Subject: Hand-operated knife gate valve for 3 inch pulp lines

Hello,

We supply pulp mills and waste water plants, and we need a knife gate valve of our own for 3 inch lines. It is worked by hand and is either fully open or fully shut. The lines carry pulp, slurry and dirty water with sand, up to 80 °C and free of oil. Pressure always comes from the same side. We expect to sell 1,500 a year and want to buy at about €250 each.

The valve goes between 3 inch class 150 flanges with 51 mm between their gaskets. Their raised faces are 127 mm across, and each has four 5/8-11 UNC bolts on a 152.4 mm circle. The pipe is 78 mm inside. Open, the valve must leave at least 70 mm clear. Solids must not pack under the blade and keep it from shutting.

Shut, it must hold 10 bar without dripping, and the housing will be tested at 15 bar. Crews must be able to take away the downstream pipe while the upstream side is under pressure.

One person should open or shut it against 10 bar within a minute and a half, with no more than 200 N of hand force. It must stay where it is left. People do lean on valves, so it should take 300 N at either end of travel without damage. Some sites will add a power drive later, so leave a place to bolt one on.

Pipes run close together. Nothing may stand more than 620 mm above the pipe's centre line, or be more than 230 mm wide. One fitter carries it, so please stay under 15 kg.

Plants are hosed down daily. If it weeps where the blade leaves the housing, a fitter must be able to stop that with ordinary spanners and the line running. The shut-off seal must be replaceable on a bench with hand tools.

Regards,
Purchasing

**Design reasoning**

**What 10 bar asks of one hand**

1. **The stem must push 3.2 kN.** Pressure acts on the shut blade inside the seal's lip, about 84 mm across: 1 MPa × 5,540 mm² = 5.5 kN. With friction of 0.3, that takes 1.65 kN to slide. Pressure also pushes the blade's section outwards: 1 MPa × 577 mm² = 0.6 kN. I estimate 0.95 kN for the packing. Shutting therefore needs 3.2 kN, and opening 2.0 kN.

2. **A screw, not a lever.** With 200 N at the hand, a lever needs a ratio of 16. Over a 90 mm stroke the hand would sweep 1.4 m, and a catch would have to hold the blade. A Tr20x4 screw needs about 16 Nm at friction of 0.15, with the friction under its nut's collar included. On a 204 mm wheel that is 16 / 0.102 = 157 N.

3. **A 4 mm lead.** The stroke takes 22.5 turns, or 68 s at 20 turns a minute. An 8 mm lead would halve that, but its angle of 8° is above the friction angle of a well-greased thread, about 6°, so the thread alone would no longer hold the blade. At 4 mm the angle is 4°. The thread is left-handed, so that clockwise shuts.

4. **The nut turns and the stem only rises.** If the stem turned, it would need a swivel at the blade that carries 3.2 kN, and the wheel would climb 90 mm. Here the wheel turns a bronze nut in a fixed bridge. The stem rises into a closed tube, which keeps dirt off the grease there.

**A housing that holds when one pipe is gone**

5. **Tapped lugs on each side.** Long bolts through both flanges would be cheaper, but the downstream pipe could not come off alone. Each face has its own four threads. The upper holes lie over the blade's chest, so they are blind, with 2.4 mm or more left over the slot. They are bottomed flat and thread-milled for 14 mm of full thread, and take studs: one that bottoms still clamps through its nut, where a bolt would not.

6. **One casting, not two halves.** The blade's slot is 6.9 mm high and reaches 179 mm down from the top, out of reach for so slim a cutter. Two halves would need a sealed, bolted joint all round the slot, where the lug holes already take the room. So the body is investment cast in CF8M, the casting grade of 316, with the slot on a ceramic core. Over the slot, away from the blind holes, the chest wall is at least 13.4 mm thick. As a simply supported strip over 101.5 mm at 15 bar, it sees about 65 MPa.

7. **The seal is held by the body.** A ring clamped by the downstream flange would come loose with the pipe. This EPDM ring has its foot in an undercut groove. A thin 316 liner snaps in behind it and rests on a cone in the body. The liner's bore is 78 mm, like the pipe's.

**A blade that gets through solids**

8. **The blade is 316 plate, 100 mm wide and 5.8 mm thick.** As a round plate supported at 88.8 mm, it sees 1.24 × (44.4 / 5.8)² × 1 MPa = 73 MPa. Its edge shares out the thickness: a 2 mm lead-in on the seal side, a 1 mm land, and a 30° bevel upstream.

9. **Metal carries the pressure, rubber seals.** The lip stands 1.2 mm above a turned land and is squeezed by up to 15%. The blade then lies on the land. Even if the rubber carried nothing, 5.5 kN on some 900 mm² is 6 MPa. The lead-in passes the lip with 0.8 mm to spare.

10. **Room under the edge.** The blade stops on two wedges upstream, which also press it towards the seal. Below it 4 mm stays free, and the inlet flares down to the slot's floor, so solids can wash out.

**Tightening and turning from outside**

11. **Three rows of 8 mm PTFE braid under a gland.** At 4 Nm each M10 stud pulls 4 / (0.2 × 0.010) = 2 kN. Four give 8 kN on 1,866 mm², or 4.3 MPa, over four times the line pressure. A 15 mm gap under the gland's flange leaves take-up for wear.

12. **A yoke bent from 80 × 8 mm bar.** It is 304, cold drawn to a proof stress of 400 MPa. Four 9 mm holes in its bridge take a later drive.

13. **Both ends of travel are hard stops.** Open, the stem's 22 mm shank meets the nut's own collar, so the extra force stays inside stem and nut. Shut, the force goes through the yoke.

14. **The price aim sorts the materials.** 316 is kept for what touches the fluid, for the gland, and for the bought studs, screws, nuts and washers. The stem and wheel nut are free-cutting 303. The wheel is a 2 mm steel pressing on a turned hub, powder coated. The blade slides on the machined land, without chrome or plastic guides.

**How each piece is made, and what that asks**

- Body: investment cast, solution annealed, then turned, milled, thread-milled and tapped. It needs fillets, 1 mm of stock on sealing faces, and a slot the core can leave.
- Gland: investment cast to size, with its slot and holes.
- Blade: laser cut, milled, drilled and ground; it starts as 6 mm plate.
- Seal: moulded, parting at the back of its foot, away from the lip.
- Liner, stem, stem nut, hub and wheel nut: turned. The threads need reliefs, and the hub's keyway is broached.
- Yoke: bent with an inside radius of one thickness, then drilled in a jig.
- Handwheel: laser-cut blank, pressed, with inside radii of 3 mm.
- Tube: sawn from 1 inch pipe and threaded.
- Thrust washer and nameplate: laser cut from brass and aluminium.
- Tag: die cut from polypropylene.
- Bought: braid, studs, screws, nuts, washers, key, grease nipple, tube plug and tag tie.

**Putting it together**

1. Fold the seal in through the inlet and snap in the liner.
2. Slide in the blade, bevel upstream, and lay the packing round it.
3. Fit studs, gland, washers and nuts; tighten crosswise to 4 Nm.
4. Screw the stem to the blade and run the stem nut onto it, collar down.
5. Lower the yoke over the nut and bolt it to the body.
6. Add thrust washer, key, and the wheel with its hub and nipple. Then fit wheel nut, tube and plug, and grease.
7. Cycle it, test it with water, and fit nameplate and tag.

**Check against the brief**

- Flanges: met; 51 mm face to face, 127 mm raised faces, 5/8-11 on 152.4 mm.
- Clear way of 70 mm: met, 78 mm. The open blade's tip stands 1 mm beyond it.
- Solids under the blade: to be tested.
- 10 bar without dripping at 80 °C: to be tested, also after repeated strokes in sandy water, which wears lip and land.
- Housing at 15 bar: to be tested. The first castings should be X-rayed on the inlet side under the upper lugs, where the ring freezes last.
- Downstream pipe off under pressure: provided for by the separate threads and the held seal; to be tested. ASME B31.3 asks for a thread as long as 7/8 of the bolt's diameter, 13.9 mm, and here a crew stands before the pressure. In the blind holes drill and tap would leave only 10.5 mm, as they find no more room in the 51 mm body, so these are bottomed flat and thread-milled. The lower ears are 16 mm thick; at 11.5 mm they would fall 2.4 mm short. Each hole has at least 14 mm of full thread.
- 200 N: not yet shown. The sum gives 157 N with friction of 0.3 at the seat, but above 0.46 it would pass 200 N, and bare 316 on CF8M can reach that. The friction must be measured at 10 bar before release; if it is too high, the blade needs hard chrome. Time: met, 68 s at 20 turns a minute.
- Stays put: met, a 4° lead against 6° of friction.
- 300 N at the ends of travel: met by estimate when shut. With a 6 mm bar I estimate 280 to 490 MPa in the yoke's bridge, the most when freshly greased, against 400 MPa proof: a fresh valve would miss it. The 8 mm bar sees at most 490 × (6 / 8)² = 276 MPa, for 0.7 kg more. It must be tested, and so must the open stop.
- Power drive: bolt holes provided; the fit of a drive is to be tested.
- Height of 620 mm: met, 552 mm. Width of 230 mm: met, 204 mm.
- Mass of 15 kg: met, about 13.6 kg.
- Packing tightened in the line: the four nuts can be reached with an ordinary spanner, but with little margin. With a 10 mm flange the gland's ears might begin to yield near 6 Nm, by estimate, which a spanner easily passes. An ordinary spanner shows no torque, so the flange is 16 mm thick, for 6 × (16 / 10)² = 15 Nm by the same estimate. A hard pull can still pass that, so in the line the nuts are turned one flat at a time, only until the weep stops: at 8 Nm the packing would drag twice as hard, and the wheel would need just over 200 N. Whether a weep stops before that is to be tested; if not, the wheel must grow to 220 mm, which brings the force at 8 Nm to about 190 N.
- Seal changed on a bench: provided for. The blade must be drawn out first, then the liner is tapped out with a drift.
- Daily hosing: to be tested. The tube is bare steel inside and relies on grease; if it rusts there, it must become stainless.
- €250: not costed; quotes for 1,500 a year are needed before release. The pressed wheel, the cheaper steels outside the fluid and the plain blade serve it.

design.py (build123d, millimetres) builds the pieces and their assembly, and ends with product, the parts list, where each made piece names the folder of its shop programs. Its other words: bodies: what moves as one, the first standing still; joins: how the copies of a body hold; joints: a tree, each at 0 in the pose drawn; holds_by: the pair that keeps a setting, or hand, or load; stops: copies that meet at the end of a range; couples: gears, screws, belts and cables; order: each copy with the way it comes from, and how far; show: about six seconds of the product at work; stands: false if it is held, hung or bolted down; mounted: what a wall, door or bench holds; in_place: wound, tied or threaded where it sits; yearly: how many are made in a year; spec: the ratings, loads, sizes and flows of such a product; lead: screwed in along its way; tolerances: datums, sizes and fits that matter, by piece.

FILE: design.py
"""Lugged knife gate valve DN80 with handwheel and rising stem. The stem runs along x, the pipe along z."""
from math import atan2, cos, degrees, hypot, radians, sin, sqrt, tan

from build123d import *


# Pipe faces: ASME B16.5 class 150, 3 inch; face to face by MSS SP-81
BORE = 80
FACE_Z = 25.5
RAISED_D, RAISED_H = 127, 2
BOLT_CIRCLE = 152.4
LUG_THREAD, LUG_PITCH, LUG_DRILL = 15.875, 25.4 / 11, 13.5  # 5/8-11 UNC
LUG_TAP_DEPTH, LUG_DRILL_DEPTH = 15.5, 17.5  # blind over the chest: bottomed flat and thread-milled for 14 of full thread, for studs
SERRATION_PITCH, SERRATION_DEPTH, SERRATION_R = 0.47, 0.02, 1.2  # 54 grooves an inch, Ra 6; a spiral, drawn as rings

# Body
RING_R, WEB_R = 65, 68
LUG_R, LUG_W, LUG_ANGLE, LUG_CORNER, EAR_T = 95, 62.5, 35, 9, 16
CHEST_W, CHEST_T, LUG_BOSS_D, LUG_BOSS_BLEND = 125, 34, 25, 15
ARROW_X, ARROW_L, ARROW_W, ARROW_H = 84, 22, 10, 1  # way of the flow, cast on the chest's side
BAND_X, FLANGE_X, TOP_X = 95, 107, 125
FLANGE_W, FLANGE_T, FLANGE_BLEND, FLANGE_CORNER = 132, 62, 8, 4
PAD_W, PAD_Z = 80, 51
SADDLE_W, SADDLE_Z, SADDLE_R = 46, 28, 14  # parts each pad into two posts
EDGE_R, BLEND_R, ROOT_R = 1.2, 2, 2.5
SLOT_PLAY, SLOT_R, FLOOR_GAP = 0.75, 1.5, 4  # beside the gate, and under its edge when shut
GUIDE_Z, WALL_Z = 3.3, 3.6  # the slot's cast walls, upstream and downstream
LAND_Z, LAND_D, LAND_EDGE = 3, 98.5, 0.4  # turned land round the seat: it bears the gate, clear of the cast wall
INLET_D, FLARE_D, FLARE_L, FLARE_ANGLE = 83, 92, 19, 35  # the inlet flares down to the slot's floor, so that solids wash out
WEDGE_W, WEDGE_Y = 10, 22
BOX_X, PACK, ROWS, BOX_LEAD = 93, 8, 3, 2  # floor of the packing box, section of the braid, chamfer of the mouth
STUD_D, STUD_L, STUD_Y, STUD_Z, STUD_IN = 10, 60, 45, 23, 10
STUD_TAP_DEPTH, STUD_DRILL, STUD_DRILL_DEPTH = 12.5, 8.5, 15
BOLT_D, BOLT_L, BOLT_X, BOLT_Y, BOLT_HEAD, BOLT_AF = 8, 20, 116, 30, 5.3, 13
BOLT_TAP_DEPTH, BOLT_DRILL, BOLT_DRILL_DEPTH = 16, 6.8, 19

# Seat and retainer, on the downstream side
SEAT_Z, SEAT_H, SEAT_TIP_R = 9.8, 8, 1  # the lip stands 1.2 over the land
SEAT_ID, SEAT_ROOT_D, SEAT_TAPER, RECESS_D = 80.6, 87.4, 0.4, 88  # the recess backs the lip outside, the retainer inside
FOOT_D, FOOT_H, GROOVE_D, GROOVE_W = 93, 3.4, 97, 3
RETAINER_BORE, RETAINER_D, BARB_D, RETAINER_PLAY = 78, 81, 82, 0.2  # the bore is that of 3 inch schedule 40 pipe
RETAINER_Z, RETAINER_L, RETAINER_NOSE = 3.7, 20, 2

# Gate
GATE_W, GATE_TOP, GATE_CORNER, GATE_EDGE_R = 100, 192, 3, 2
GATE_T = 5.8  # 6 mm plate, ground on both sides
BEVEL_R, BEVEL_ANGLE, BEVEL_LAND = 62, 30, 1
LEAD_IN, LEAD_IN_ARC = 2, 65  # clears the seat's lip by 0.8 when the gate lies on the land
SCREW_X, SCREW_HOLE = (171.5, 185.5), 6.4
SPARE_HOLES, SPARE_D = [(181, -43), (181, -31), (168, -43), (179, -15)], 6

# Gland: 4 Nm on its nuts, as the nameplate says, puts 4.3 MPa on the braid
GLAND_X, GLAND_T, GLAND_W, GLAND_EAR_T, GLAND_EAR_W, GLAND_WAIST = 140, 16, 117, 66, 24, 24
GLAND_CORNER, GLAND_BLEND = 6, 14
GLAND_PLAY, GLAND_CLEAR, GLAND_HOLE = 0.4, 1, 11.5  # in the box, round the gate, on the studs
WASHER_T = 2
SPRING_WASHERS = {8: (14.8, 3, 2), 10: (18.1, 3.5, 2.2)}  # DIN 127 B: outside, width, thickness

# Stem: Tr20x4, left-hand
STEM_D, LEAD, FLANK, ROOT_W = 20, 4, 15, 1.4
STEM_ROOT_D, NUT_MINOR_D, NUT_MAJOR_D = 15.5, 16, 20.5
SHANK_D = 22
STROKE = 90
STEM_X, STEM_RELIEF = 164.5, 6
STEM_L, STEM_CHAMFER = 216, 2.5
FORK_PLAY, SCREW_SEAT, SPOT_D = 0.2, 9.5, 11.8

# Yoke
YOKE_T, YOKE_BEND, BRIDGE_X = 8, 8, 348
YOKE_END_X = 107.5  # square ends: too deep a U for the brake, so it is bent from flat bar
YOKE_HOLE, BRIDGE_BORE = 9, 35
ACTUATOR_Y, ACTUATOR_Z = 24, 31
PLATE_X, PLATE_L, PLATE_W, PLATE_T = 268, 128, 64, 0.5

# Stem nut and what it carries
COLLAR_D, COLLAR_T = 40, 5
JOURNAL_PLAY, END_PLAY = 0.25, 0.6
THRUST_D, THRUST_T = 48, 2
HUB_BORE, HUB_PLAY = 32, 0.04
NUT_L, NUT_THREAD_L, NUT_CLEAR_D = 65, 36, 21
FINE_D, FINE_PITCH, FINE_RELIEF = 30, 1.5, 3  # M30x1.5
KEY_B, KEY_L, KEY_IN, KEY_OUT, KEY_Z = 6, 20, 3.5, 2.8, 27.5  # DIN 6885 A
GREASE_Z, GREASE_WAY, GREASE_DEPTH = 5, 3, 1.2  # from a nipple in the hub to thread, journal and both thrust faces
NIPPLE_D, NIPPLE_SEAT, NIPPLE_SPOT, NIPPLE_DRILL = 6, 24.4, 9, 5
HEX_AF, HEX_T, HEX_D, HEX_RIM, HEX_CHAMFER = 46, 11, 52.5, 3, 2
TUBE_D, TUBE_WALL, TUBE_L = 33.7, 2.9, 152  # 1 inch pipe
TUBE_THREAD_L, TUBE_RUN_OUT = 15, 3
PLUG_HEAD = 3
PLUG_DEEP, PLUG_TIGHT = 13, 0.09  # the ribs as they sit in the tube

# Handwheel: a pressing, welded on a turned hub
WHEEL_R, WHEEL_TURN, WHEEL_T, WHEEL_CROWN = 102, -88, 2, 5
HUB_D, HUB_L, HUB_CHAMFER = 50, 25.5, 3
CUP_PLAY, CUP_HOLE = 0.1, 33
RIM_Z, RIM_H, RIM_W = 23, 18.5, 18
NOTCHES, NOTCH_R, NOTCH_DEPTH, NOTCH_BLEND = 15, 5, 1.8, 6
SPOKES, SPOKE_W, CUP_BLEND, RIM_BLEND = 3, 21, 4, 10
DISH_FROM, DISH_TO, DISH_BEND, CUP_Z = 38, 78, 18, 12

# Stock tag on its tie
TAG_L, TAG_W, TAG_T, TAG_CLIP, TAG_CORNER, TAG_HOLE, TAG_EYE = 130, 82, 0.5, 20, 5, 6.5, 11
TAG_AT, TAG_ANGLES = (189, -6, 63), (154, -10, -5)
TIE_W, TIE_T, TIE_HEAD = 4.8, 1.3, (7.9, 8, 5.6)

# Worked out
LUG_Z = FACE_Z - RAISED_H
EAR_Z = LUG_Z - EAR_T
LUG_XY = BOLT_CIRCLE / 2 / sqrt(2)
BOX_W, BOX_T, BOX_R = GATE_W + 2 * PACK, GATE_T + 2 * PACK, PACK + GATE_EDGE_R
NOSE_X = BOX_X + ROWS * PACK
BEVEL_X, BEVEL_Z = BEVEL_R - GATE_W / 2, GATE_T / 2 - LEAD_IN - BEVEL_LAND
LINER_D, MOUTH_Z = BARB_D + RETAINER_PLAY, RETAINER_Z + RETAINER_L
CONE_Z = MOUTH_Z - RETAINER_NOSE * (LINER_D - BORE) / (BARB_D - BORE)
CUP_TOP = HUB_L + WHEEL_T
NUT_X = BRIDGE_X - COLLAR_T
SHANK_L = NUT_X - STROKE - STEM_X
FORK_L = GATE_TOP - STEM_X
JOURNAL_D = BRIDGE_BORE - JOURNAL_PLAY
JOURNAL_END = COLLAR_T + YOKE_T + THRUST_T + END_PLAY
FINE_Z = JOURNAL_END + CUP_TOP - 0.5
GREASE_FROM, GREASE_TO = COLLAR_T + 2, JOURNAL_END + GREASE_Z
HUB_X = NUT_X + JOURNAL_END
TUBE_X = HUB_X + CUP_TOP + HEX_T
LEG_Z = PAD_Z + YOKE_T
BOLT_Z = LEG_Z + SPRING_WASHERS[BOLT_D][2]
STUDS = [(y, z) for z in (STUD_Z, -STUD_Z) for y in (-STUD_Y, STUD_Y)]
STEM_PHASE = SHANK_L + STEM_RELIEF / 2  # where the stem's groove crosses its own +x
NUT_PHASE = (STEM_X + STEM_PHASE - NUT_X + LEAD / 2 - LEAD * WHEEL_TURN / 360) % LEAD - 2 * LEAD
BASE = (Align.CENTER, Align.CENTER, Align.MIN)
SIDES = (Plane.XY, Plane((0, 0, 0), (1, 0, 0), (0, 0, -1)))


def turned(*points):
    """A solid of revolution about z, from its section as (diameter, z)."""
    with BuildPart() as solid:
        with BuildSketch(Plane.XZ):
            Polygon(*[(d / 2, z) for d, z in points], align=None)
        revolve(axis=Axis.Z)
    return solid.part


def groove_turns(root_d, open_d, phase, count):
    """The left-hand trapezoidal groove, as one solid for each turn."""
    mouth = ROOT_W / 2 + abs(open_d - root_d) / 2 * tan(radians(FLANK))
    with BuildPart() as one:
        with BuildSketch(Plane.XZ):
            Polygon((root_d / 2, -ROOT_W / 2), (open_d / 2, -mouth), (open_d / 2, mouth), (root_d / 2, ROOT_W / 2), align=None)
        sweep(path=Edge.make_helix(LEAD, LEAD, root_d / 2, lefthand=True), is_frenet=True)
    return [Pos(0, 0, phase + k * LEAD) * one.part for k in range(count)]


def gate_outline(play, top, below=0):
    """The gate's round-ended outline, grown by play at its sides and by below at its end."""
    with BuildSketch() as outline:
        with Locations((play - below, 0)):
            Circle(GATE_W / 2 + play)
            Rectangle(top - play + below, GATE_W + 2 * play, align=(Align.MIN, Align.CENTER))
    return outline.sketch


def behind_bevel():
    """The conical ring upstream of the gate's bevel: cut from the gate, and left standing in the wedges."""
    run, outer = 2 * GATE_T / tan(radians(BEVEL_ANGLE)), BEVEL_R + 2 * FLOOR_GAP
    with BuildPart() as ring:
        with BuildSketch(Plane.XZ):
            Polygon((-outer, BEVEL_Z), (-outer, -FACE_Z), (run - BEVEL_R, -FACE_Z), (run - BEVEL_R, BEVEL_Z - 2 * GATE_T), (-BEVEL_R, BEVEL_Z), align=None)
        revolve(axis=Axis.Z, revolution_arc=180)
    return Pos(BEVEL_X, 0, 0) * Rot(0, 0, -90) * ring.part


def lead_in_waste():
    """What the lead-in takes off the gate's seat side; it runs out along two tangents."""
    r, arc, slope = GATE_W / 2, radians(LEAD_IN_ARC), tan(radians(BEVEL_ANGLE))
    with BuildPart() as waste:
        with BuildLine():
            FilletPolyline((0, r / sin(arc)), (-r / cos(arc), 0), (0, -r / sin(arc)), radius=r)
        with BuildSketch(Plane.XZ):
            with Locations((-r, GATE_T / 2 - LEAD_IN)):
                Polygon((-1, -slope), (GATE_T / slope, GATE_T), (-1, GATE_T), align=None)
        sweep()
    return waste.part


def serration_radii(inner_d):
    count = int((RAISED_D - inner_d) / 2 / SERRATION_PITCH) - 1
    return [RAISED_D / 2 - (k + 1) * SERRATION_PITCH for k in range(count)]


def body_outside(stock=0):
    """The body as cast, still solid, with stock on the raised faces and the yoke pads."""
    with BuildPart() as head:  # top flange with the yoke pads
        with BuildSketch(Plane.YZ.offset(BAND_X)) as flange:
            Rectangle(FLANGE_W, FLANGE_T)
            Rectangle(PAD_W, 2 * (PAD_Z + stock))
            fillet([v for v in flange.vertices() if (abs(v.X), abs(v.Y)) == (PAD_W / 2, FLANGE_T / 2)], FLANGE_BLEND)
            fillet([v for v in flange.vertices() if abs(v.X) == FLANGE_W / 2], FLANGE_CORNER)
        extrude(amount=TOP_X - BAND_X)
        with BuildSketch(Plane.XZ):
            with Locations(*[(FLANGE_X - PAD_Z, side * (CHEST_T / 2 + PAD_Z)) for side in (1, -1)]):
                RectangleRounded(2 * PAD_Z, 2 * PAD_Z, FLANGE_BLEND)
        extrude(amount=FLANGE_W, both=True, mode=Mode.SUBTRACT)
        with BuildSketch(Plane.YZ.offset(BAND_X)):
            with Locations((0, SADDLE_Z + PAD_Z / 2), (0, -SADDLE_Z - PAD_Z / 2)):
                RectangleRounded(SADDLE_W, PAD_Z, SADDLE_R)
        extrude(amount=TOP_X - BAND_X, mode=Mode.SUBTRACT)
        fillet([e for e in head.edges() if abs(e.center().Z) < PAD_Z - 1 and abs(e.center().X - TOP_X) < 0.01], EDGE_R)
    with BuildPart() as chest:
        Box(BAND_X, CHEST_W, CHEST_T, align=(Align.MIN, Align.CENTER, Align.CENTER))
        fillet(chest.edges().filter_by(Axis.X), ROOT_R)
        with BuildSketch(Plane.XZ.offset(-CHEST_W / 2)):
            with Locations((ARROW_X, 0)):
                Rectangle(ARROW_W / 3, ARROW_L / 2, align=(Align.CENTER, Align.MAX))
                Polygon((-ARROW_W / 2, 0), (ARROW_W / 2, 0), (0, ARROW_L / 2), align=None)
        extrude(amount=-ARROW_H)
    with BuildPart() as body:
        with BuildSketch() as lugs:
            for angle in (LUG_ANGLE, -LUG_ANGLE, 180 - LUG_ANGLE, 180 + LUG_ANGLE):
                with Locations(Rot(0, 0, angle) * Pos(LUG_R, 0)):
                    Rectangle(LUG_R, LUG_W)
            Circle(LUG_R, mode=Mode.INTERSECT)
            fillet([v for v in lugs.vertices() if abs(Vector(v).length - LUG_R) < 0.01], LUG_CORNER)
            Circle(RING_R)
            fillet([v for v in lugs.vertices() if abs(Vector(v).length - RING_R) < 0.01 and abs(v.Y) > 1], ROOT_R)
        extrude(amount=LUG_Z, both=True)
        fillet(body.edges().filter_by(Plane.XY), EDGE_R)
        with BuildSketch(Plane.XZ):  # the gap that parts each lug into two ears
            with Locations((LUG_R, 0)):
                RectangleRounded(2 * (LUG_R - WEB_R), 2 * EAR_Z, ROOT_R)
        revolve(axis=Axis.Z, mode=Mode.SUBTRACT)
        fillet(body.edges(Select.NEW), EDGE_R)
        add(chest.part)
        fillet(body.edges(Select.NEW), BLEND_R)
        with BuildSketch() as bosses:  # the chest swells round the blind holes
            with Locations((LUG_XY, 0)):
                Rectangle(2 * LUG_BOSS_D, CHEST_W)
                with Locations((0, LUG_XY), (0, -LUG_XY)):
                    Circle(LUG_BOSS_D / 2)
            fillet([v for v in bosses.vertices() if abs(v.X - LUG_XY) < LUG_BOSS_D / 2], LUG_BOSS_BLEND)
        extrude(amount=CHEST_T / 2 - ROOT_R, both=True)
        Cylinder(RAISED_D / 2, 2 * (FACE_Z + stock))
        add(head.part)
    return body.part


def gate_room(stock=0):
    """The gate's slot with its land, the flare with its two wedges, and the packing box."""
    with BuildPart() as wedges:
        with Locations(*[(-GATE_W / 2, y, 0) for y in (WEDGE_Y, -WEDGE_Y)]):
            Box(GATE_W, WEDGE_W, 2 * FACE_Z)
        add(behind_bevel(), mode=Mode.INTERSECT)
    with BuildPart() as room:
        extrude(Plane.XY.offset(-GUIDE_Z) * gate_outline(SLOT_PLAY, TOP_X, FLOOR_GAP), amount=GUIDE_Z + WALL_Z)
        fillet([e for e in room.edges() if e.center().X < TOP_X - 1 and abs(e.center().Z) > 1], SLOT_R)
        with Locations((FLARE_D / 2 - GATE_W / 2 - FLOOR_GAP, 0, 0)):
            add(turned((0, 0), (FLARE_D, 0), (FLARE_D - 2 * FLARE_L * tan(radians(FLARE_ANGLE)), -FLARE_L), (0, -FLARE_L)))
        add(wedges.part, mode=Mode.SUBTRACT)
        with Locations((0, 0, LAND_Z - stock)):
            Cone(LAND_D / 2 - 1 - stock, LAND_D / 2, WALL_Z - LAND_Z + stock, align=BASE, mode=Mode.SUBTRACT)
        with BuildSketch(Plane.YZ.offset(BOX_X + stock)):
            RectangleRounded(BOX_W - 2 * stock, BOX_T - 2 * stock, BOX_R - stock)
        extrude(amount=TOP_X - BOX_X - stock)
    return room.part


def make_body():
    groove_z = SEAT_Z - GROOVE_W
    with BuildPart() as body:
        add(body_outside())
        add(gate_room(), mode=Mode.SUBTRACT)
        add(turned((0, -FACE_Z), (INLET_D, -FACE_Z), (INLET_D, LAND_Z), (RECESS_D + 2 * LAND_EDGE, LAND_Z), (RECESS_D, LAND_Z + LAND_EDGE), (RECESS_D, groove_z),
                   (GROOVE_D, groove_z), (GROOVE_D, SEAT_Z), (LINER_D, SEAT_Z), (LINER_D, CONE_Z), (BORE, MOUTH_Z), (BORE, FACE_Z), (0, FACE_Z)), mode=Mode.SUBTRACT)
        with BuildSketch(Plane.YZ.offset(TOP_X - BOX_LEAD)):
            RectangleRounded(BOX_W, BOX_T, BOX_R)
        extrude(amount=BOX_LEAD, taper=-30, mode=Mode.SUBTRACT)
        for side, inner_d in ((1, BORE), (-1, INLET_D)):
            with BuildSketch(Plane.XZ):
                with Locations(*[(r, side * (FACE_Z + SERRATION_R - SERRATION_DEPTH)) for r in serration_radii(inner_d)]):
                    Circle(SERRATION_R)
            revolve(axis=Axis.Z, mode=Mode.SUBTRACT)
        for face in SIDES:
            with Locations(face.offset(LUG_Z)):
                with Locations((LUG_XY, LUG_XY), (LUG_XY, -LUG_XY)):
                    CounterBoreHole(LUG_DRILL / 2, LUG_THREAD / 2, LUG_TAP_DEPTH, LUG_DRILL_DEPTH)
                with Locations((-LUG_XY, LUG_XY), (-LUG_XY, -LUG_XY)):  # threaded right through the lower ears
                    Hole(LUG_THREAD / 2, EAR_T + ROOT_R)
            with Locations(face.offset(PAD_Z)):
                with Locations((BOLT_X, BOLT_Y), (BOLT_X, -BOLT_Y)):
                    CounterBoreHole(BOLT_DRILL / 2, BOLT_D / 2, BOLT_TAP_DEPTH, BOLT_DRILL_DEPTH)
        with Locations(Plane.YZ.offset(TOP_X)):
            with Locations(*STUDS):
                CounterBoreHole(STUD_DRILL / 2, STUD_D / 2, STUD_TAP_DEPTH, STUD_DRILL_DEPTH)
    return body.part


def make_seat():
    """Drawn free: the gate squeezes its lip, the groove its foot. It is folded in through the inlet."""
    inner, outer = SEAT_ID / 2, SEAT_ROOT_D / 2
    with BuildPart() as seat:
        with BuildSketch(Plane.XZ) as section:
            Polygon((inner, 0), (FOOT_D / 2, 0), (FOOT_D / 2, FOOT_H), (outer, FOOT_H), (outer - SEAT_TAPER, SEAT_H), (inner + SEAT_TAPER, SEAT_H), (inner, FOOT_H), align=None)
            fillet(section.vertices().group_by(Axis.Y)[-1], SEAT_TIP_R)
        revolve(axis=Axis.Z)
    return seat.part


def make_retainer():
    """A thin liner, pushed in by hand through the inlet until its barb snaps behind the seat. The flow holds its nose
    on the body's cone; a drift on the nose takes it out again."""
    barb = SEAT_Z - RETAINER_Z
    return turned((RETAINER_BORE, 0), (RETAINER_D, 0), (RETAINER_D, barb), (BARB_D, barb), (BARB_D, RETAINER_L - RETAINER_NOSE), (BORE, RETAINER_L), (RETAINER_BORE, RETAINER_L))


def gate_blank(stock=0):
    with BuildSketch() as blank:
        add(gate_outline(stock, GATE_TOP))
        fillet(blank.vertices().group_by(Axis.X)[-1], GATE_CORNER)
    return blank.sketch


def make_gate():
    with BuildPart() as gate:
        extrude(gate_blank(), amount=GATE_T / 2, both=True)
        with BuildSketch(Plane.YZ):  # round edges, which run through the packing
            RectangleRounded(GATE_W, GATE_T, GATE_EDGE_R)
        extrude(amount=GATE_TOP, both=True, mode=Mode.INTERSECT)
        add(behind_bevel(), mode=Mode.SUBTRACT)
        add(lead_in_waste(), mode=Mode.SUBTRACT)
        with Locations(*[(x, 0) for x in SCREW_X]):
            Hole(SCREW_HOLE / 2)
        with Locations(*SPARE_HOLES):
            Hole(SPARE_D / 2)
    return gate.part


def make_packing():
    """One row of square braid, laid round the gate."""
    with BuildPart() as row:
        with BuildSketch(Plane.YZ):
            RectangleRounded(BOX_W, BOX_T, BOX_R)
            RectangleRounded(GATE_W, GATE_T, GATE_EDGE_R, mode=Mode.SUBTRACT)
        extrude(amount=PACK)
    return row.part

def make_gland():
    with BuildPart() as gland:
        with BuildSketch(Plane.YZ) as flange:
            Rectangle(GLAND_W, GLAND_WAIST)
            with GridLocations(GLAND_W - GLAND_EAR_W, 0, 2, 1):
                Rectangle(GLAND_EAR_W, GLAND_EAR_T)
            fillet([v for v in flange.vertices() if abs(v.Y) == GLAND_EAR_T / 2], GLAND_CORNER)
            fillet([v for v in flange.vertices() if abs(v.Y) == GLAND_WAIST / 2 and abs(v.X) < GLAND_W / 2], GLAND_BLEND)
        extrude(amount=GLAND_T)
        fillet(gland.faces().sort_by(Axis.X)[-1].edges(), EDGE_R)
        with Locations(Plane.YZ):
            with Locations(*STUDS):
                Hole(GLAND_HOLE / 2)
        with BuildSketch(Plane.YZ):
            RectangleRounded(BOX_W - 2 * GLAND_PLAY, BOX_T - 2 * GLAND_PLAY, BOX_R - GLAND_PLAY)
        extrude(amount=NOSE_X - GLAND_X)
        fillet(gland.faces().filter_by(Axis.X).sort_by(Axis.X)[1].inner_wires().sort_by(SortBy.LENGTH)[-1].edges(), 0.8)  # root of the nose
        with BuildSketch(Plane.YZ):
            RectangleRounded(GATE_W + 2 * GLAND_CLEAR, GATE_T + 2 * GLAND_CLEAR, GATE_EDGE_R + GLAND_CLEAR)
        extrude(amount=GLAND_X - BOX_X, both=True, mode=Mode.SUBTRACT)
    return gland.part

def make_stem():
    thread_z = SHANK_L + STEM_RELIEF
    with BuildPart() as stem:
        add(turned((0, 0), (SHANK_D - 2, 0), (SHANK_D, 1), (SHANK_D, SHANK_L), (STEM_ROOT_D - 0.2, SHANK_L), (STEM_ROOT_D - 0.2, thread_z),
                   (STEM_D, thread_z), (STEM_D, STEM_L - STEM_CHAMFER), (STEM_D - 2 * STEM_CHAMFER, STEM_L), (0, STEM_L)))
        for turn in groove_turns(STEM_ROOT_D, STEM_D + 0.4, STEM_PHASE, int((STEM_L - STEM_PHASE) / LEAD) + 2):
            add(turn, mode=Mode.SUBTRACT)
        Box(GATE_T + FORK_PLAY, 2 * STEM_D, FORK_L, align=BASE, mode=Mode.SUBTRACT)
        for x in SCREW_X:
            for side in (1, -1):
                with Locations(Plane((side * SCREW_SEAT, 0, x - STEM_X), z_dir=(side, 0, 0))):
                    Cylinder(SPOT_D / 2, STEM_D, align=BASE, mode=Mode.SUBTRACT)
                    Hole(SCREW_HOLE / 2, SCREW_SEAT)
    return stem.part


def make_yoke():
    with BuildPart() as yoke:
        with BuildSketch(Plane.XZ) as section:
            with Locations((YOKE_END_X, 0)):
                Rectangle(BRIDGE_X + YOKE_T - YOKE_END_X, 2 * LEG_Z, align=(Align.MIN, Align.CENTER))
                Rectangle(BRIDGE_X - YOKE_END_X, 2 * PAD_Z, align=(Align.MIN, Align.CENTER), mode=Mode.SUBTRACT)
            fillet(section.vertices().group_by(Axis.X)[1], YOKE_BEND)
            fillet(section.vertices().group_by(Axis.X)[-1], YOKE_BEND + YOKE_T)
        extrude(amount=PAD_W / 2, both=True)
        with Locations((BOLT_X, BOLT_Y), (BOLT_X, -BOLT_Y)):
            Hole(YOKE_HOLE / 2)
        with Locations(Plane.YZ.offset(BRIDGE_X)):
            Hole(BRIDGE_BORE / 2)
            with GridLocations(2 * ACTUATOR_Y, 2 * ACTUATOR_Z, 2, 2):
                Hole(YOKE_HOLE / 2)
    return yoke.part


def make_stem_nut():
    """Collar under the bridge, journal, keyed hub seat, and the thread for wheel nut and tube."""
    seat_d, relief_d, relief_z = HUB_BORE - HUB_PLAY, FINE_D - 1.5 * FINE_PITCH, FINE_Z - FINE_RELIEF
    with BuildPart() as nut:
        add(turned((NUT_MINOR_D, 0), (COLLAR_D - 1, 0), (COLLAR_D, 0.5), (COLLAR_D, COLLAR_T), (JOURNAL_D, COLLAR_T), (JOURNAL_D, JOURNAL_END),
                   (seat_d, JOURNAL_END), (seat_d, relief_z - 0.5), (seat_d - 1, relief_z), (relief_d, relief_z), (relief_d, FINE_Z), (FINE_D, FINE_Z),
                   (FINE_D, NUT_L - 1), (FINE_D - 2, NUT_L), (NUT_CLEAR_D, NUT_L), (NUT_CLEAR_D, NUT_THREAD_L), (NUT_MINOR_D, NUT_THREAD_L)))
        for turn in groove_turns(NUT_MAJOR_D, NUT_MINOR_D - 0.4, NUT_PHASE, NUT_THREAD_L // LEAD + 3):
            add(turn, mode=Mode.SUBTRACT)
        with BuildSketch(Plane.YZ.offset(HUB_BORE / 2 - KEY_IN)):
            with Locations((0, KEY_Z)):
                SlotOverall(KEY_L, KEY_B, rotation=90)
        extrude(amount=KEY_B, mode=Mode.SUBTRACT)
        with BuildSketch(Plane.YZ.offset(GREASE_DEPTH - HUB_BORE / 2)):
            with Locations((0, (GREASE_FROM + GREASE_TO) / 2)):
                SlotCenterToCenter(GREASE_TO - GREASE_FROM, GREASE_WAY, rotation=90)
        extrude(amount=-COLLAR_T, mode=Mode.SUBTRACT)
        with Locations(Plane((-HUB_BORE / 2, 0, GREASE_TO), z_dir=(-1, 0, 0))):
            Hole(GREASE_WAY / 2, HUB_BORE / 2)
    return nut.part


def make_thrust_washer():
    with BuildPart() as washer:
        Cylinder(THRUST_D / 2, THRUST_T, align=BASE)
        Hole(BRIDGE_BORE / 2 + 0.1)
    return washer.part


def dish(low, high):
    """All that lies under a face which rises from low at the hub to high at the rim."""
    with BuildPart() as solid:
        with BuildSketch(Plane.XZ) as section:
            Polygon((0, -RIM_H), (2 * WHEEL_R, -RIM_H), (2 * WHEEL_R, high), (DISH_TO, high), (DISH_FROM, low), (0, low), align=None)
            fillet([v for v in section.vertices() if 1 < v.X < WHEEL_R], DISH_BEND)
        revolve(axis=Axis.Z)
    return solid.part


def wheel_form():
    """Rim with its finger dents, spokes and cup, still solid."""
    cup_r = HUB_D / 2 + CUP_PLAY + WHEEL_T
    with BuildPart() as form:
        with BuildSketch():
            Circle(WHEEL_R)
            with PolarLocations(WHEEL_R - NOTCH_DEPTH + NOTCH_R, NOTCHES, start_angle=180):
                Circle(NOTCH_R, mode=Mode.SUBTRACT)
            Circle(WHEEL_R - RIM_W, mode=Mode.SUBTRACT)
            Circle(cup_r)
            with PolarLocations(0, SPOKES):
                Rectangle(WHEEL_R - RIM_W / 2, SPOKE_W, align=(Align.MIN, Align.CENTER))
        extrude(amount=2 * RIM_Z)
        for r, blend in ((cup_r, CUP_BLEND), (WHEEL_R - RIM_W, RIM_BLEND), (WHEEL_R, NOTCH_BLEND)):
            fillet([e for e in form.edges().filter_by(Axis.Z) if abs(hypot(e.center().X, e.center().Y) - r) < 0.01], blend)
        add(dish(CUP_TOP, RIM_Z + RIM_H), mode=Mode.INTERSECT)
        walls = [f for f in form.faces() if abs(f.normal_at().Z) < 0.01]
        fillet([e for wall in walls for e in wall.edges() if e.bounding_box().min.Z > 1], WHEEL_CROWN)
    return form.part


def make_handwheel():
    with BuildPart() as wheel:
        add(wheel_form())
        offset(amount=-WHEEL_T, openings=wheel.faces().sort_by(Axis.Z)[0])
        add(dish(CUP_Z, RIM_Z), mode=Mode.SUBTRACT)
        Hole(CUP_HOLE / 2)
    return wheel.part


def make_wheel_hub():
    with BuildPart() as hub:
        add(turned((HUB_BORE + 0.6, 0), (HUB_D - 1, 0), (HUB_D, 0.5), (HUB_D, HUB_L - HUB_CHAMFER), (HUB_D - 2 * HUB_CHAMFER, HUB_L), (HUB_BORE, HUB_L), (HUB_BORE, 0.3)))
        Box(HUB_BORE / 2 + KEY_OUT, KEY_B, HUB_L, align=(Align.MIN, Align.CENTER, Align.MIN), mode=Mode.SUBTRACT)
        with Locations(Plane((-NIPPLE_SEAT, 0, GREASE_Z), z_dir=(-1, 0, 0))):
            Cylinder(NIPPLE_SPOT / 2, HUB_D, align=BASE, mode=Mode.SUBTRACT)
            Hole(NIPPLE_D / 2, NIPPLE_SEAT)
    return hub.part


def make_grease_nipple():
    """DIN 71412 A, M6."""
    with BuildPart() as nipple:
        add(turned((2.5, -5.5), (4.8, -5.5), (NIPPLE_D, -4.9), (NIPPLE_D, 3), (4.9, 4.4), (4.9, 5.8), (6.5, 6.8), (6.5, 7.9), (3.2, 10.5), (0, 10.5), (0, 3), (2.5, 3)))
        with BuildSketch():
            RegularPolygon(3.5, 6, major_radius=False, rotation=30)
            Circle(NIPPLE_D / 2, mode=Mode.SUBTRACT)
        extrude(amount=3)
    return nipple.part


def make_wheel_nut():
    with BuildPart() as nut:
        add(turned((FINE_D, 0), (HEX_D - 1, 0), (HEX_D, 0.5), (HEX_D, HEX_T - HEX_CHAMFER), (HEX_AF - 1, HEX_T), (FINE_D, HEX_T)))
        with BuildSketch(Plane.XY.offset(HEX_RIM)):
            Circle(HEX_D)
            RegularPolygon(HEX_AF / 2, 6, major_radius=False, mode=Mode.SUBTRACT)
        extrude(amount=HEX_T, mode=Mode.SUBTRACT)
    return nut.part


def make_stem_tube():
    """Screws onto the stem nut and locks the wheel nut."""
    bore, minor, bored = TUBE_D - 2 * TUBE_WALL, FINE_D - FINE_PITCH, TUBE_THREAD_L + TUBE_RUN_OUT
    with BuildPart() as tube:
        add(turned((FINE_D, 0), (TUBE_D, 0), (TUBE_D, TUBE_L), (bore, TUBE_L), (bore, bored), (minor, bored), (minor, TUBE_THREAD_L), (FINE_D, TUBE_THREAD_L)))
    return tube.part


def make_tube_plug():
    bore = TUBE_D - 2 * TUBE_WALL
    with BuildPart() as plug:
        Cylinder(TUBE_D / 2, PLUG_HEAD, align=BASE)
        fillet(plug.faces().sort_by(Axis.Z)[-1].edges(), PLUG_HEAD * 0.4)
        with Locations((0, 0, -PLUG_DEEP)):
            Cylinder(bore / 2 - 1.2, PLUG_DEEP, align=BASE)
        with Locations(*[(0, 0, -PLUG_DEEP * k / 4.6) for k in range(1, 5)]):
            Cylinder((bore + PLUG_TIGHT) / 2, 0.9, align=BASE)  # ribs
        with Locations((0, 0, -PLUG_DEEP)):
            Cylinder(bore / 2 - 2.8, PLUG_DEEP, align=BASE, mode=Mode.SUBTRACT)
    return plug.part


def make_nameplate():
    with BuildPart() as plate:
        with BuildSketch():
            RectangleRounded(PLATE_L, PLATE_W, 3)
        extrude(amount=PLATE_T)
    return plate.part


def make_tag():
    with BuildPart() as tag:
        with BuildSketch() as outline:
            with Locations((TAG_L / 2 - TAG_EYE, 0)):
                Rectangle(TAG_L, TAG_W)
            chamfer(outline.vertices().group_by(Axis.X)[0], TAG_CLIP)
            fillet(outline.vertices(), TAG_CORNER)
            Circle(TAG_HOLE / 2, mode=Mode.SUBTRACT)
        extrude(amount=TAG_T)
    return tag.part


def make_cable_tie():
    """Closed round the upper leg and through the tag's eye, its tail cut off."""
    _, eye_y, eye_z = TAG_AT
    side, low, high, bow = PAD_W / 2 + 2 * TIE_T, PAD_Z - TIE_T, LEG_Z + TIE_T, eye_z + 3.5
    with BuildPart() as tie:
        with BuildSketch(Plane.YZ) as loop:
            Polygon((-side, low), (side, low), (side, high), (eye_y + 3, high), (eye_y, bow), (eye_y - 20, bow), (-side, high + 1), align=None)
            fillet(loop.vertices(), 2)
            offset(amount=-TIE_T, mode=Mode.SUBTRACT)
        extrude(amount=TIE_W / 2, both=True)
        with BuildSketch(Plane.XY.offset(bow - TIE_T)):
            with Locations((0, eye_y - 14)):
                RectangleRounded(*TIE_HEAD[:2], 1.6)
        extrude(amount=TIE_HEAD[2])
    return tie.part


def make_key():
    with BuildPart() as key:
        with BuildSketch():
            SlotOverall(KEY_L, KEY_B)
        extrude(amount=KEY_B)
        chamfer(key.edges().filter_by(Plane.XY), 0.3)
    return key.part


def make_spring_washer(d):
    outside, width, thick = SPRING_WASHERS[d]
    with BuildPart() as washer:
        Cylinder(outside / 2, thick, align=BASE)
        Hole(outside / 2 - width)
        with Locations(Location((outside / 2, 0, thick / 2), (30, 0, 0))):
            Box(outside / 2, 0.5, 4 * thick, mode=Mode.SUBTRACT)
    return washer.part


def hexagon(af, height):
    """A bolt's head or a nut's blank, chamfered on both sides."""
    with BuildPart() as blank:
        with BuildSketch():
            RegularPolygon(af / 2, 6, major_radius=False)
        extrude(amount=height)
        add(turned((0, 0), (af, 0), (1.2 * af, 0.06 * af), (1.2 * af, height - 0.06 * af), (af, height), (0, height)), mode=Mode.INTERSECT)
    return blank.part


def make_stud(d=STUD_D, length=STUD_L):
    return turned((0, 0), (d, 0), (d, 0.6 - length), (d - 1.2, -length), (0, -length))


def make_yoke_bolt():
    with BuildPart() as bolt:
        add(hexagon(BOLT_AF, BOLT_HEAD))
        add(make_stud(BOLT_D, BOLT_L))
    return bolt.part


def make_gate_screw():
    """ISO 4762 M6x30."""
    with BuildPart() as screw:
        Cylinder(5, 6, align=BASE)
        chamfer(screw.edges().sort_by(Axis.Z)[-1], 0.5)
        add(make_stud(6, 30))
        with BuildSketch(Plane.XY.offset(6)):
            RegularPolygon(2.5, 6, major_radius=False)
        extrude(amount=-3.3, mode=Mode.SUBTRACT)
    return screw.part


def make_lock_nut():
    """ISO 7040 M6."""
    with BuildPart() as nut:
        add(hexagon(10, 5.2))
        add(turned((0, 5.2), (9.4, 5.2), (8, 7), (0, 7)))
        Hole(3)
    return nut.part


def make_gland_nut():
    """ISO 4032 M10."""
    with BuildPart() as nut:
        add(hexagon(16, 8.4))
        Hole(STUD_D / 2)
    return nut.part


def make_gland_washer():
    """ISO 7089 M10."""
    return turned((10.5, 0), (20, 0), (20, WASHER_T), (10.5, WASHER_T))


HEEL = (BOLT_X - BOLT_AF / 2, BOLT_Z + BOLT_HEAD)
TILT = atan2(WHEEL_R - HEEL[1], HUB_X + RIM_Z - HEEL[0])
POSE = Pos(0, 0, HEEL[1] * cos(TILT) - HEEL[0] * sin(TILT)) * Rot(0, -degrees(TILT), 0)
STEM_WAY, PIPE_WAY = Vector(cos(TILT), 0, sin(TILT)), Vector(-sin(TILT), 0, cos(TILT))


def at(x, y=0, z=0):
    return POSE * Pos(x, y, z)


def along(x, y=0, z=0, turn=0):
    """A place whose z runs along the stem."""
    return at(x, y, z) * Rot(0, 90, 0) * Rot(0, 0, turn)


def on_legs(z):
    return [POSE * Rot(flip, 0, 0) * Pos(BOLT_X, y, z) for flip in (0, 180) for y in (-BOLT_Y, BOLT_Y)]


def copies(name, count):
    return [f"{name}-{k + 1}" for k in range(count)]


if __name__ == "__main__":
    packing, stud, washer, gland_nut = make_packing(), make_stud(), make_gland_washer(), make_gland_nut()
    screw, lock_nut, bolt = make_gate_screw(), make_lock_nut(), make_yoke_bolt()
    gland_top = GLAND_X + GLAND_T
    assembly = Compound(children=[
        POSE * make_body(),  # Body-1
        at(0, 0, SEAT_Z) * Rot(180, 0, 0) * make_seat(),  # Seat-1
        at(0, 0, RETAINER_Z) * make_retainer(),  # Seat retainer-1
        POSE * make_gate(),  # Gate-1
        *[at(BOX_X + row * PACK) * packing for row in range(ROWS)],  # Packing
        at(GLAND_X) * make_gland(),  # Gland-1
        *[along(TOP_X - STUD_IN + STUD_L, y, z) * stud for y, z in STUDS],  # Gland stud, thread lock
        *[along(gland_top, y, z) * washer for y, z in STUDS],  # Gland washer
        *[along(gland_top + WASHER_T, y, z) * make_spring_washer(STUD_D) for y, z in STUDS],  # Gland spring washer
        *[along(gland_top + WASHER_T + SPRING_WASHERS[STUD_D][2], y, z) * gland_nut for y, z in STUDS],  # Gland nut
        along(STEM_X) * make_stem(),  # Stem-1
        *[at(x, 0, SCREW_SEAT) * screw for x in SCREW_X],  # Gate screw
        *[at(x, 0, -SCREW_SEAT) * Rot(180, 0, 90) * lock_nut for x in SCREW_X],  # Gate lock nut
        POSE * make_yoke(),  # Yoke-1
        *[place * make_spring_washer(BOLT_D) for place in on_legs(LEG_Z)],  # Yoke spring washer
        *[place * bolt for place in on_legs(BOLT_Z)],  # Yoke bolt
        along(NUT_X, turn=WHEEL_TURN) * make_stem_nut(),  # Stem nut-1
        along(BRIDGE_X + YOKE_T) * make_thrust_washer(),  # Thrust washer-1
        along(NUT_X + KEY_Z, turn=WHEEL_TURN) * Pos(HUB_BORE / 2 - KEY_IN, 0, 0) * Rot(0, 90, 0) * make_key(),  # Wheel key-1
        along(HUB_X, turn=WHEEL_TURN) * make_handwheel(),  # Handwheel-1
        along(HUB_X, turn=WHEEL_TURN) * make_wheel_hub(),  # Wheel hub-1
        along(HUB_X + GREASE_Z, turn=WHEEL_TURN) * Pos(-NIPPLE_SEAT, 0, 0) * Rot(0, -90, 0) * make_grease_nipple(),  # Grease nipple-1
        along(HUB_X + CUP_TOP) * make_wheel_nut(),  # Wheel nut-1
        along(TUBE_X) * make_stem_tube(),  # Stem tube-1
        along(TUBE_X + TUBE_L) * make_tube_plug(),  # Tube plug-1
        at(PLATE_X, 0, LEG_Z) * make_nameplate(),  # Nameplate-1
        at(*TAG_AT) * Rot(0, 0, TAG_ANGLES[0]) * Rot(0, TAG_ANGLES[1], 0) * Rot(TAG_ANGLES[2], 0, 0) * make_tag(),  # Tag-1
        at(TAG_AT[0]) * make_cable_tie(),  # Cable tie-1
    ])


def thread(d, pitch, start, end, male=False):
    return {"male": male, "d": d, "pitch": pitch, "from": start, "to": end}


def step(names, way, travel):
    return {"put": names, "from": way, "travel": travel}


KEY_WAY = along(0, turn=WHEEL_TURN).x_axis.direction
TURNS = 360 * STROKE / LEAD
STAINLESS = {"material": "stainless steel 316", "finish": "stainless steel"}
product = {
    "name": "Knife gate valve DN80",
    "yearly": 1500,
    "pieces": {
        # Body and gland are CF8M, the casting grade of 316
        "Body": {"folder": "body", **STAINLESS, "threads": [thread(STUD_D, 1.5, (TOP_X, y, z), (TOP_X - STUD_TAP_DEPTH, y, z)) for y, z in STUDS]},
        "Seat": {"folder": "seat", "material": "rubber EPDM", "finish": "black rubber"},
        "Seat retainer": {"folder": "seat_retainer", **STAINLESS},
        "Gate": {"folder": "gate", "material": "stainless steel 316", "finish": "polished stainless steel"},
        "Gland": {"folder": "gland", **STAINLESS},
        "Stem": {"folder": "stem", "material": "stainless steel 303", "finish": "stainless steel"},
        "Yoke": {"folder": "yoke", "material": "stainless steel 304", "finish": "stainless steel"},  # cold drawn, proof stress 400
        "Stem nut": {"folder": "stem_nut", "material": "phosphor bronze", "finish": "bronze", "threads": [thread(FINE_D, FINE_PITCH, (0, 0, FINE_Z), (0, 0, NUT_L), True)]},
        "Thrust washer": {"folder": "thrust_washer", "material": "brass C260", "finish": "brass"},
        "Handwheel": {"folder": "handwheel", "material": "steel DC01", "finish": "#f4562c paint"},  # powder coat, as on hub and tube
        "Wheel hub": {"folder": "wheel_hub", "material": "mild steel S235", "finish": "#f4562c paint"},
        "Wheel nut": {"folder": "wheel_nut", "material": "stainless steel 303", "finish": "stainless steel", "threads": [thread(FINE_D, FINE_PITCH, (0, 0, 0), (0, 0, HEX_T))]},
        "Stem tube": {"folder": "stem_tube", "material": "mild steel S235", "finish": "#e0453f paint", "threads": [thread(FINE_D, FINE_PITCH, (0, 0, 0), (0, 0, TUBE_THREAD_L))]},
        "Nameplate": {"folder": "nameplate", "material": "aluminium 1050-H14", "finish": "aluminium"},
        "Tag": {"folder": "tag", "material": "PP", "finish": "#2e9463 plastic"},
        "Packing": {"bought": "braided PTFE gland packing 8 x 8", "material": "PTFE", "finish": "white plastic", "grams": 22},  # butted braid, not a solid ring
        "Gland stud, thread lock": {"bought": "ROD M10x60", **STAINLESS},
        "Gland washer": {"bought": "ISO7089 M10", **STAINLESS},
        "Gland spring washer": {"bought": "spring lock washer M10, DIN 127 B, 10.2 x 18.1 x 2.2", "grams": 2.6, **STAINLESS},
        "Gland nut": {"bought": "ISO4032 M10", **STAINLESS},
        "Gate screw": {"bought": "ISO4762 M6x30", **STAINLESS},
        "Gate lock nut": {"bought": "ISO7040 M6", **STAINLESS},
        "Yoke spring washer": {"bought": "spring lock washer M8, DIN 127 B, 8.1 x 14.8 x 2", "grams": 1.6, **STAINLESS},
        "Yoke bolt": {"bought": "ISO4017 M8x20", **STAINLESS},
        "Wheel key": {"bought": "parallel key DIN6885 A 6 x 6 x 20, steel C45", "material": "steel C45", "finish": "bright steel", "grams": 5.3},
        "Grease nipple": {"bought": "grease nipple M6, DIN 71412 A, straight", "material": "zinc steel", "finish": "zinc steel", "grams": 3.1,
                          "threads": [thread(NIPPLE_D, 1, (0, 0, -5.5), (0, 0, 0), True)]},
        "Tube plug": {"bought": "ribbed tube end plug for tube dia. 33.7 x 2.9", "material": "polyethylene", "finish": "black plastic", "grams": 5},
        "Cable tie": {"bought": "nylon tag tie 4.8 x 250, closed round a flat bar", "material": "pa66", "finish": "natural white nylon", "grams": 1.75},
    },
    "bodies": {
        "frame": ["Body-1"],
        "gate": ["Gate-1", "Stem-1", *copies("Gate screw", 2), *copies("Gate lock nut", 2)],
        "wheel": ["Stem nut-1", "Wheel key-1", "Handwheel-1", "Wheel hub-1", "Grease nipple-1", "Wheel nut-1", "Stem tube-1", "Tube plug-1"],
    },
    "joins": [
        ["Seat retainer-1", "Seat-1", "snap"],
        ["Handwheel-1", "Wheel hub-1", "weld"],  # three short fillets along the cup's edge, clear of the nipple's thread
        ["Tube plug-1", "Stem tube-1", "press"],
        ["Nameplate-1", "Yoke-1", "glue"],
        ["Cable tie-1", "Yoke-1", "tie"],
        ["Tag-1", "Cable tie-1", "linked"],  # it swings and bends on the tie
    ],

    "joints": [
        {"name": "wheel", "type": "hinge", "on": "frame", "moves": "wheel", "at": at(BRIDGE_X).position, "axis": STEM_WAY, "range": [0, TURNS]},
        {"name": "gate", "type": "slide", "on": "frame", "moves": "gate", "at": at(TOP_X).position, "axis": STEM_WAY, "range": [0, STROKE],
         "holds_by": ["Packing-2", "Gate-1"]},  # the self-locking thread holds the gate; the packing adds friction
    ],
    "couples": [{"follows": "gate", "drive": "wheel", "ratio": LEAD / 360, "between": ["Stem-1", "Stem nut-1"], "left": True}],
    "stands": False,
    "mounted": ["Body-1"],  # bolted between two pipe flanges
    "stops": [
        {"joint": "gate", "at": 0, "between": ["Gate-1", "Body-1"]},
        {"joint": "gate", "at": STROKE, "between": ["Stem-1", "Stem nut-1"]},
    ],

    "order": [
        {"put": ["Body-1"]},
        step(["Seat-1"], -PIPE_WAY, 45),
        step(["Seat retainer-1"], -PIPE_WAY, 55),
        step(["Gate-1"], STEM_WAY, 180),
        *[step([row], STEM_WAY, 110) for row in copies("Packing", ROWS)],
        step(copies("Gland stud, thread lock", 4), STEM_WAY, 20),
        step(["Gland-1"], STEM_WAY, 80),
        step(copies("Gland washer", 4), STEM_WAY, 30),
        step(copies("Gland spring washer", 4), STEM_WAY, 30),
        step(copies("Gland nut", 4), STEM_WAY, 30),
        step(["Stem-1"], STEM_WAY, 35),
        step(copies("Gate screw", 2), PIPE_WAY, 35),
        step(copies("Gate lock nut", 2), -PIPE_WAY, 20),
        {**step(["Stem nut-1"], STEM_WAY, 60), "lead": -LEAD, "at": at(NUT_X).position},
        step(["Yoke-1"], STEM_WAY, 310),
        step(copies("Yoke spring washer", 4)[:2], PIPE_WAY, 10),
        step(copies("Yoke bolt", 4)[:2], PIPE_WAY, 25),
        step(copies("Yoke spring washer", 4)[2:], -PIPE_WAY, 10),
        step(copies("Yoke bolt", 4)[2:], -PIPE_WAY, 25),
        step(["Thrust washer-1"], STEM_WAY, 60),
        step(["Wheel key-1"], KEY_WAY, 10),
        {"group": "wheel", "steps": [{"put": ["Wheel hub-1"]}, step(["Handwheel-1"], STEM_WAY, 20), step(["Grease nipple-1"], -KEY_WAY, 10)]},
        step(["@wheel"], STEM_WAY, 60),
        step(["Wheel nut-1"], STEM_WAY, 30),
        step(["Stem tube-1"], STEM_WAY, 20),
        step(["Tube plug-1"], STEM_WAY, 20),
        step(["Nameplate-1"], PIPE_WAY, 10),
        step(["Tag-1"], PIPE_WAY, 20),
        {"put": ["Cable tie-1"], "in_place": "tied"},
    ],
    "tolerances": {  # the hub slides on with 0.03 to 0.08 of play
        "Wheel hub": {"features": [{"at": [0, 0, HUB_L / 2], "d": HUB_BORE, "size": "H7"}]},
        "Stem nut": {"features": [{"at": [0, 0, KEY_Z], "d": HUB_BORE - HUB_PLAY, "size": "js7"}]},
    },
    "show": [{"move": {"wheel": TURNS}, "seconds": 3.5, "steady": True}, {"move": {"wheel": 0}, "seconds": 3.5, "steady": True}],
    "spec": {
        "size": [None, 2 * WHEEL_R, None],
        "grams": 13550,
        "mates": [["Body-1", f"PCD {BOLT_CIRCLE}"]],
        "flows": [{"of": "water", "bar": 10, "in": at(0, 0, -FACE_Z / 2).position, "out": at(0, 0, FACE_Z / 2).position,
                   "open": {"wheel": TURNS}, "shut": {"wheel": 0}, "bore": 76}],
        "work": [{"drive": "wheel", "by": "hand", "out": "gate", "travel": STROKE, "newtons": 3200}],  # shutting on 10 bar: seat 1650, packing 950, thrust on the gate's section 600
        "loads": [{"in": "Body-1", "bar": 10}, {"joint": "wheel", "newton_metres": 30}],
    },
}
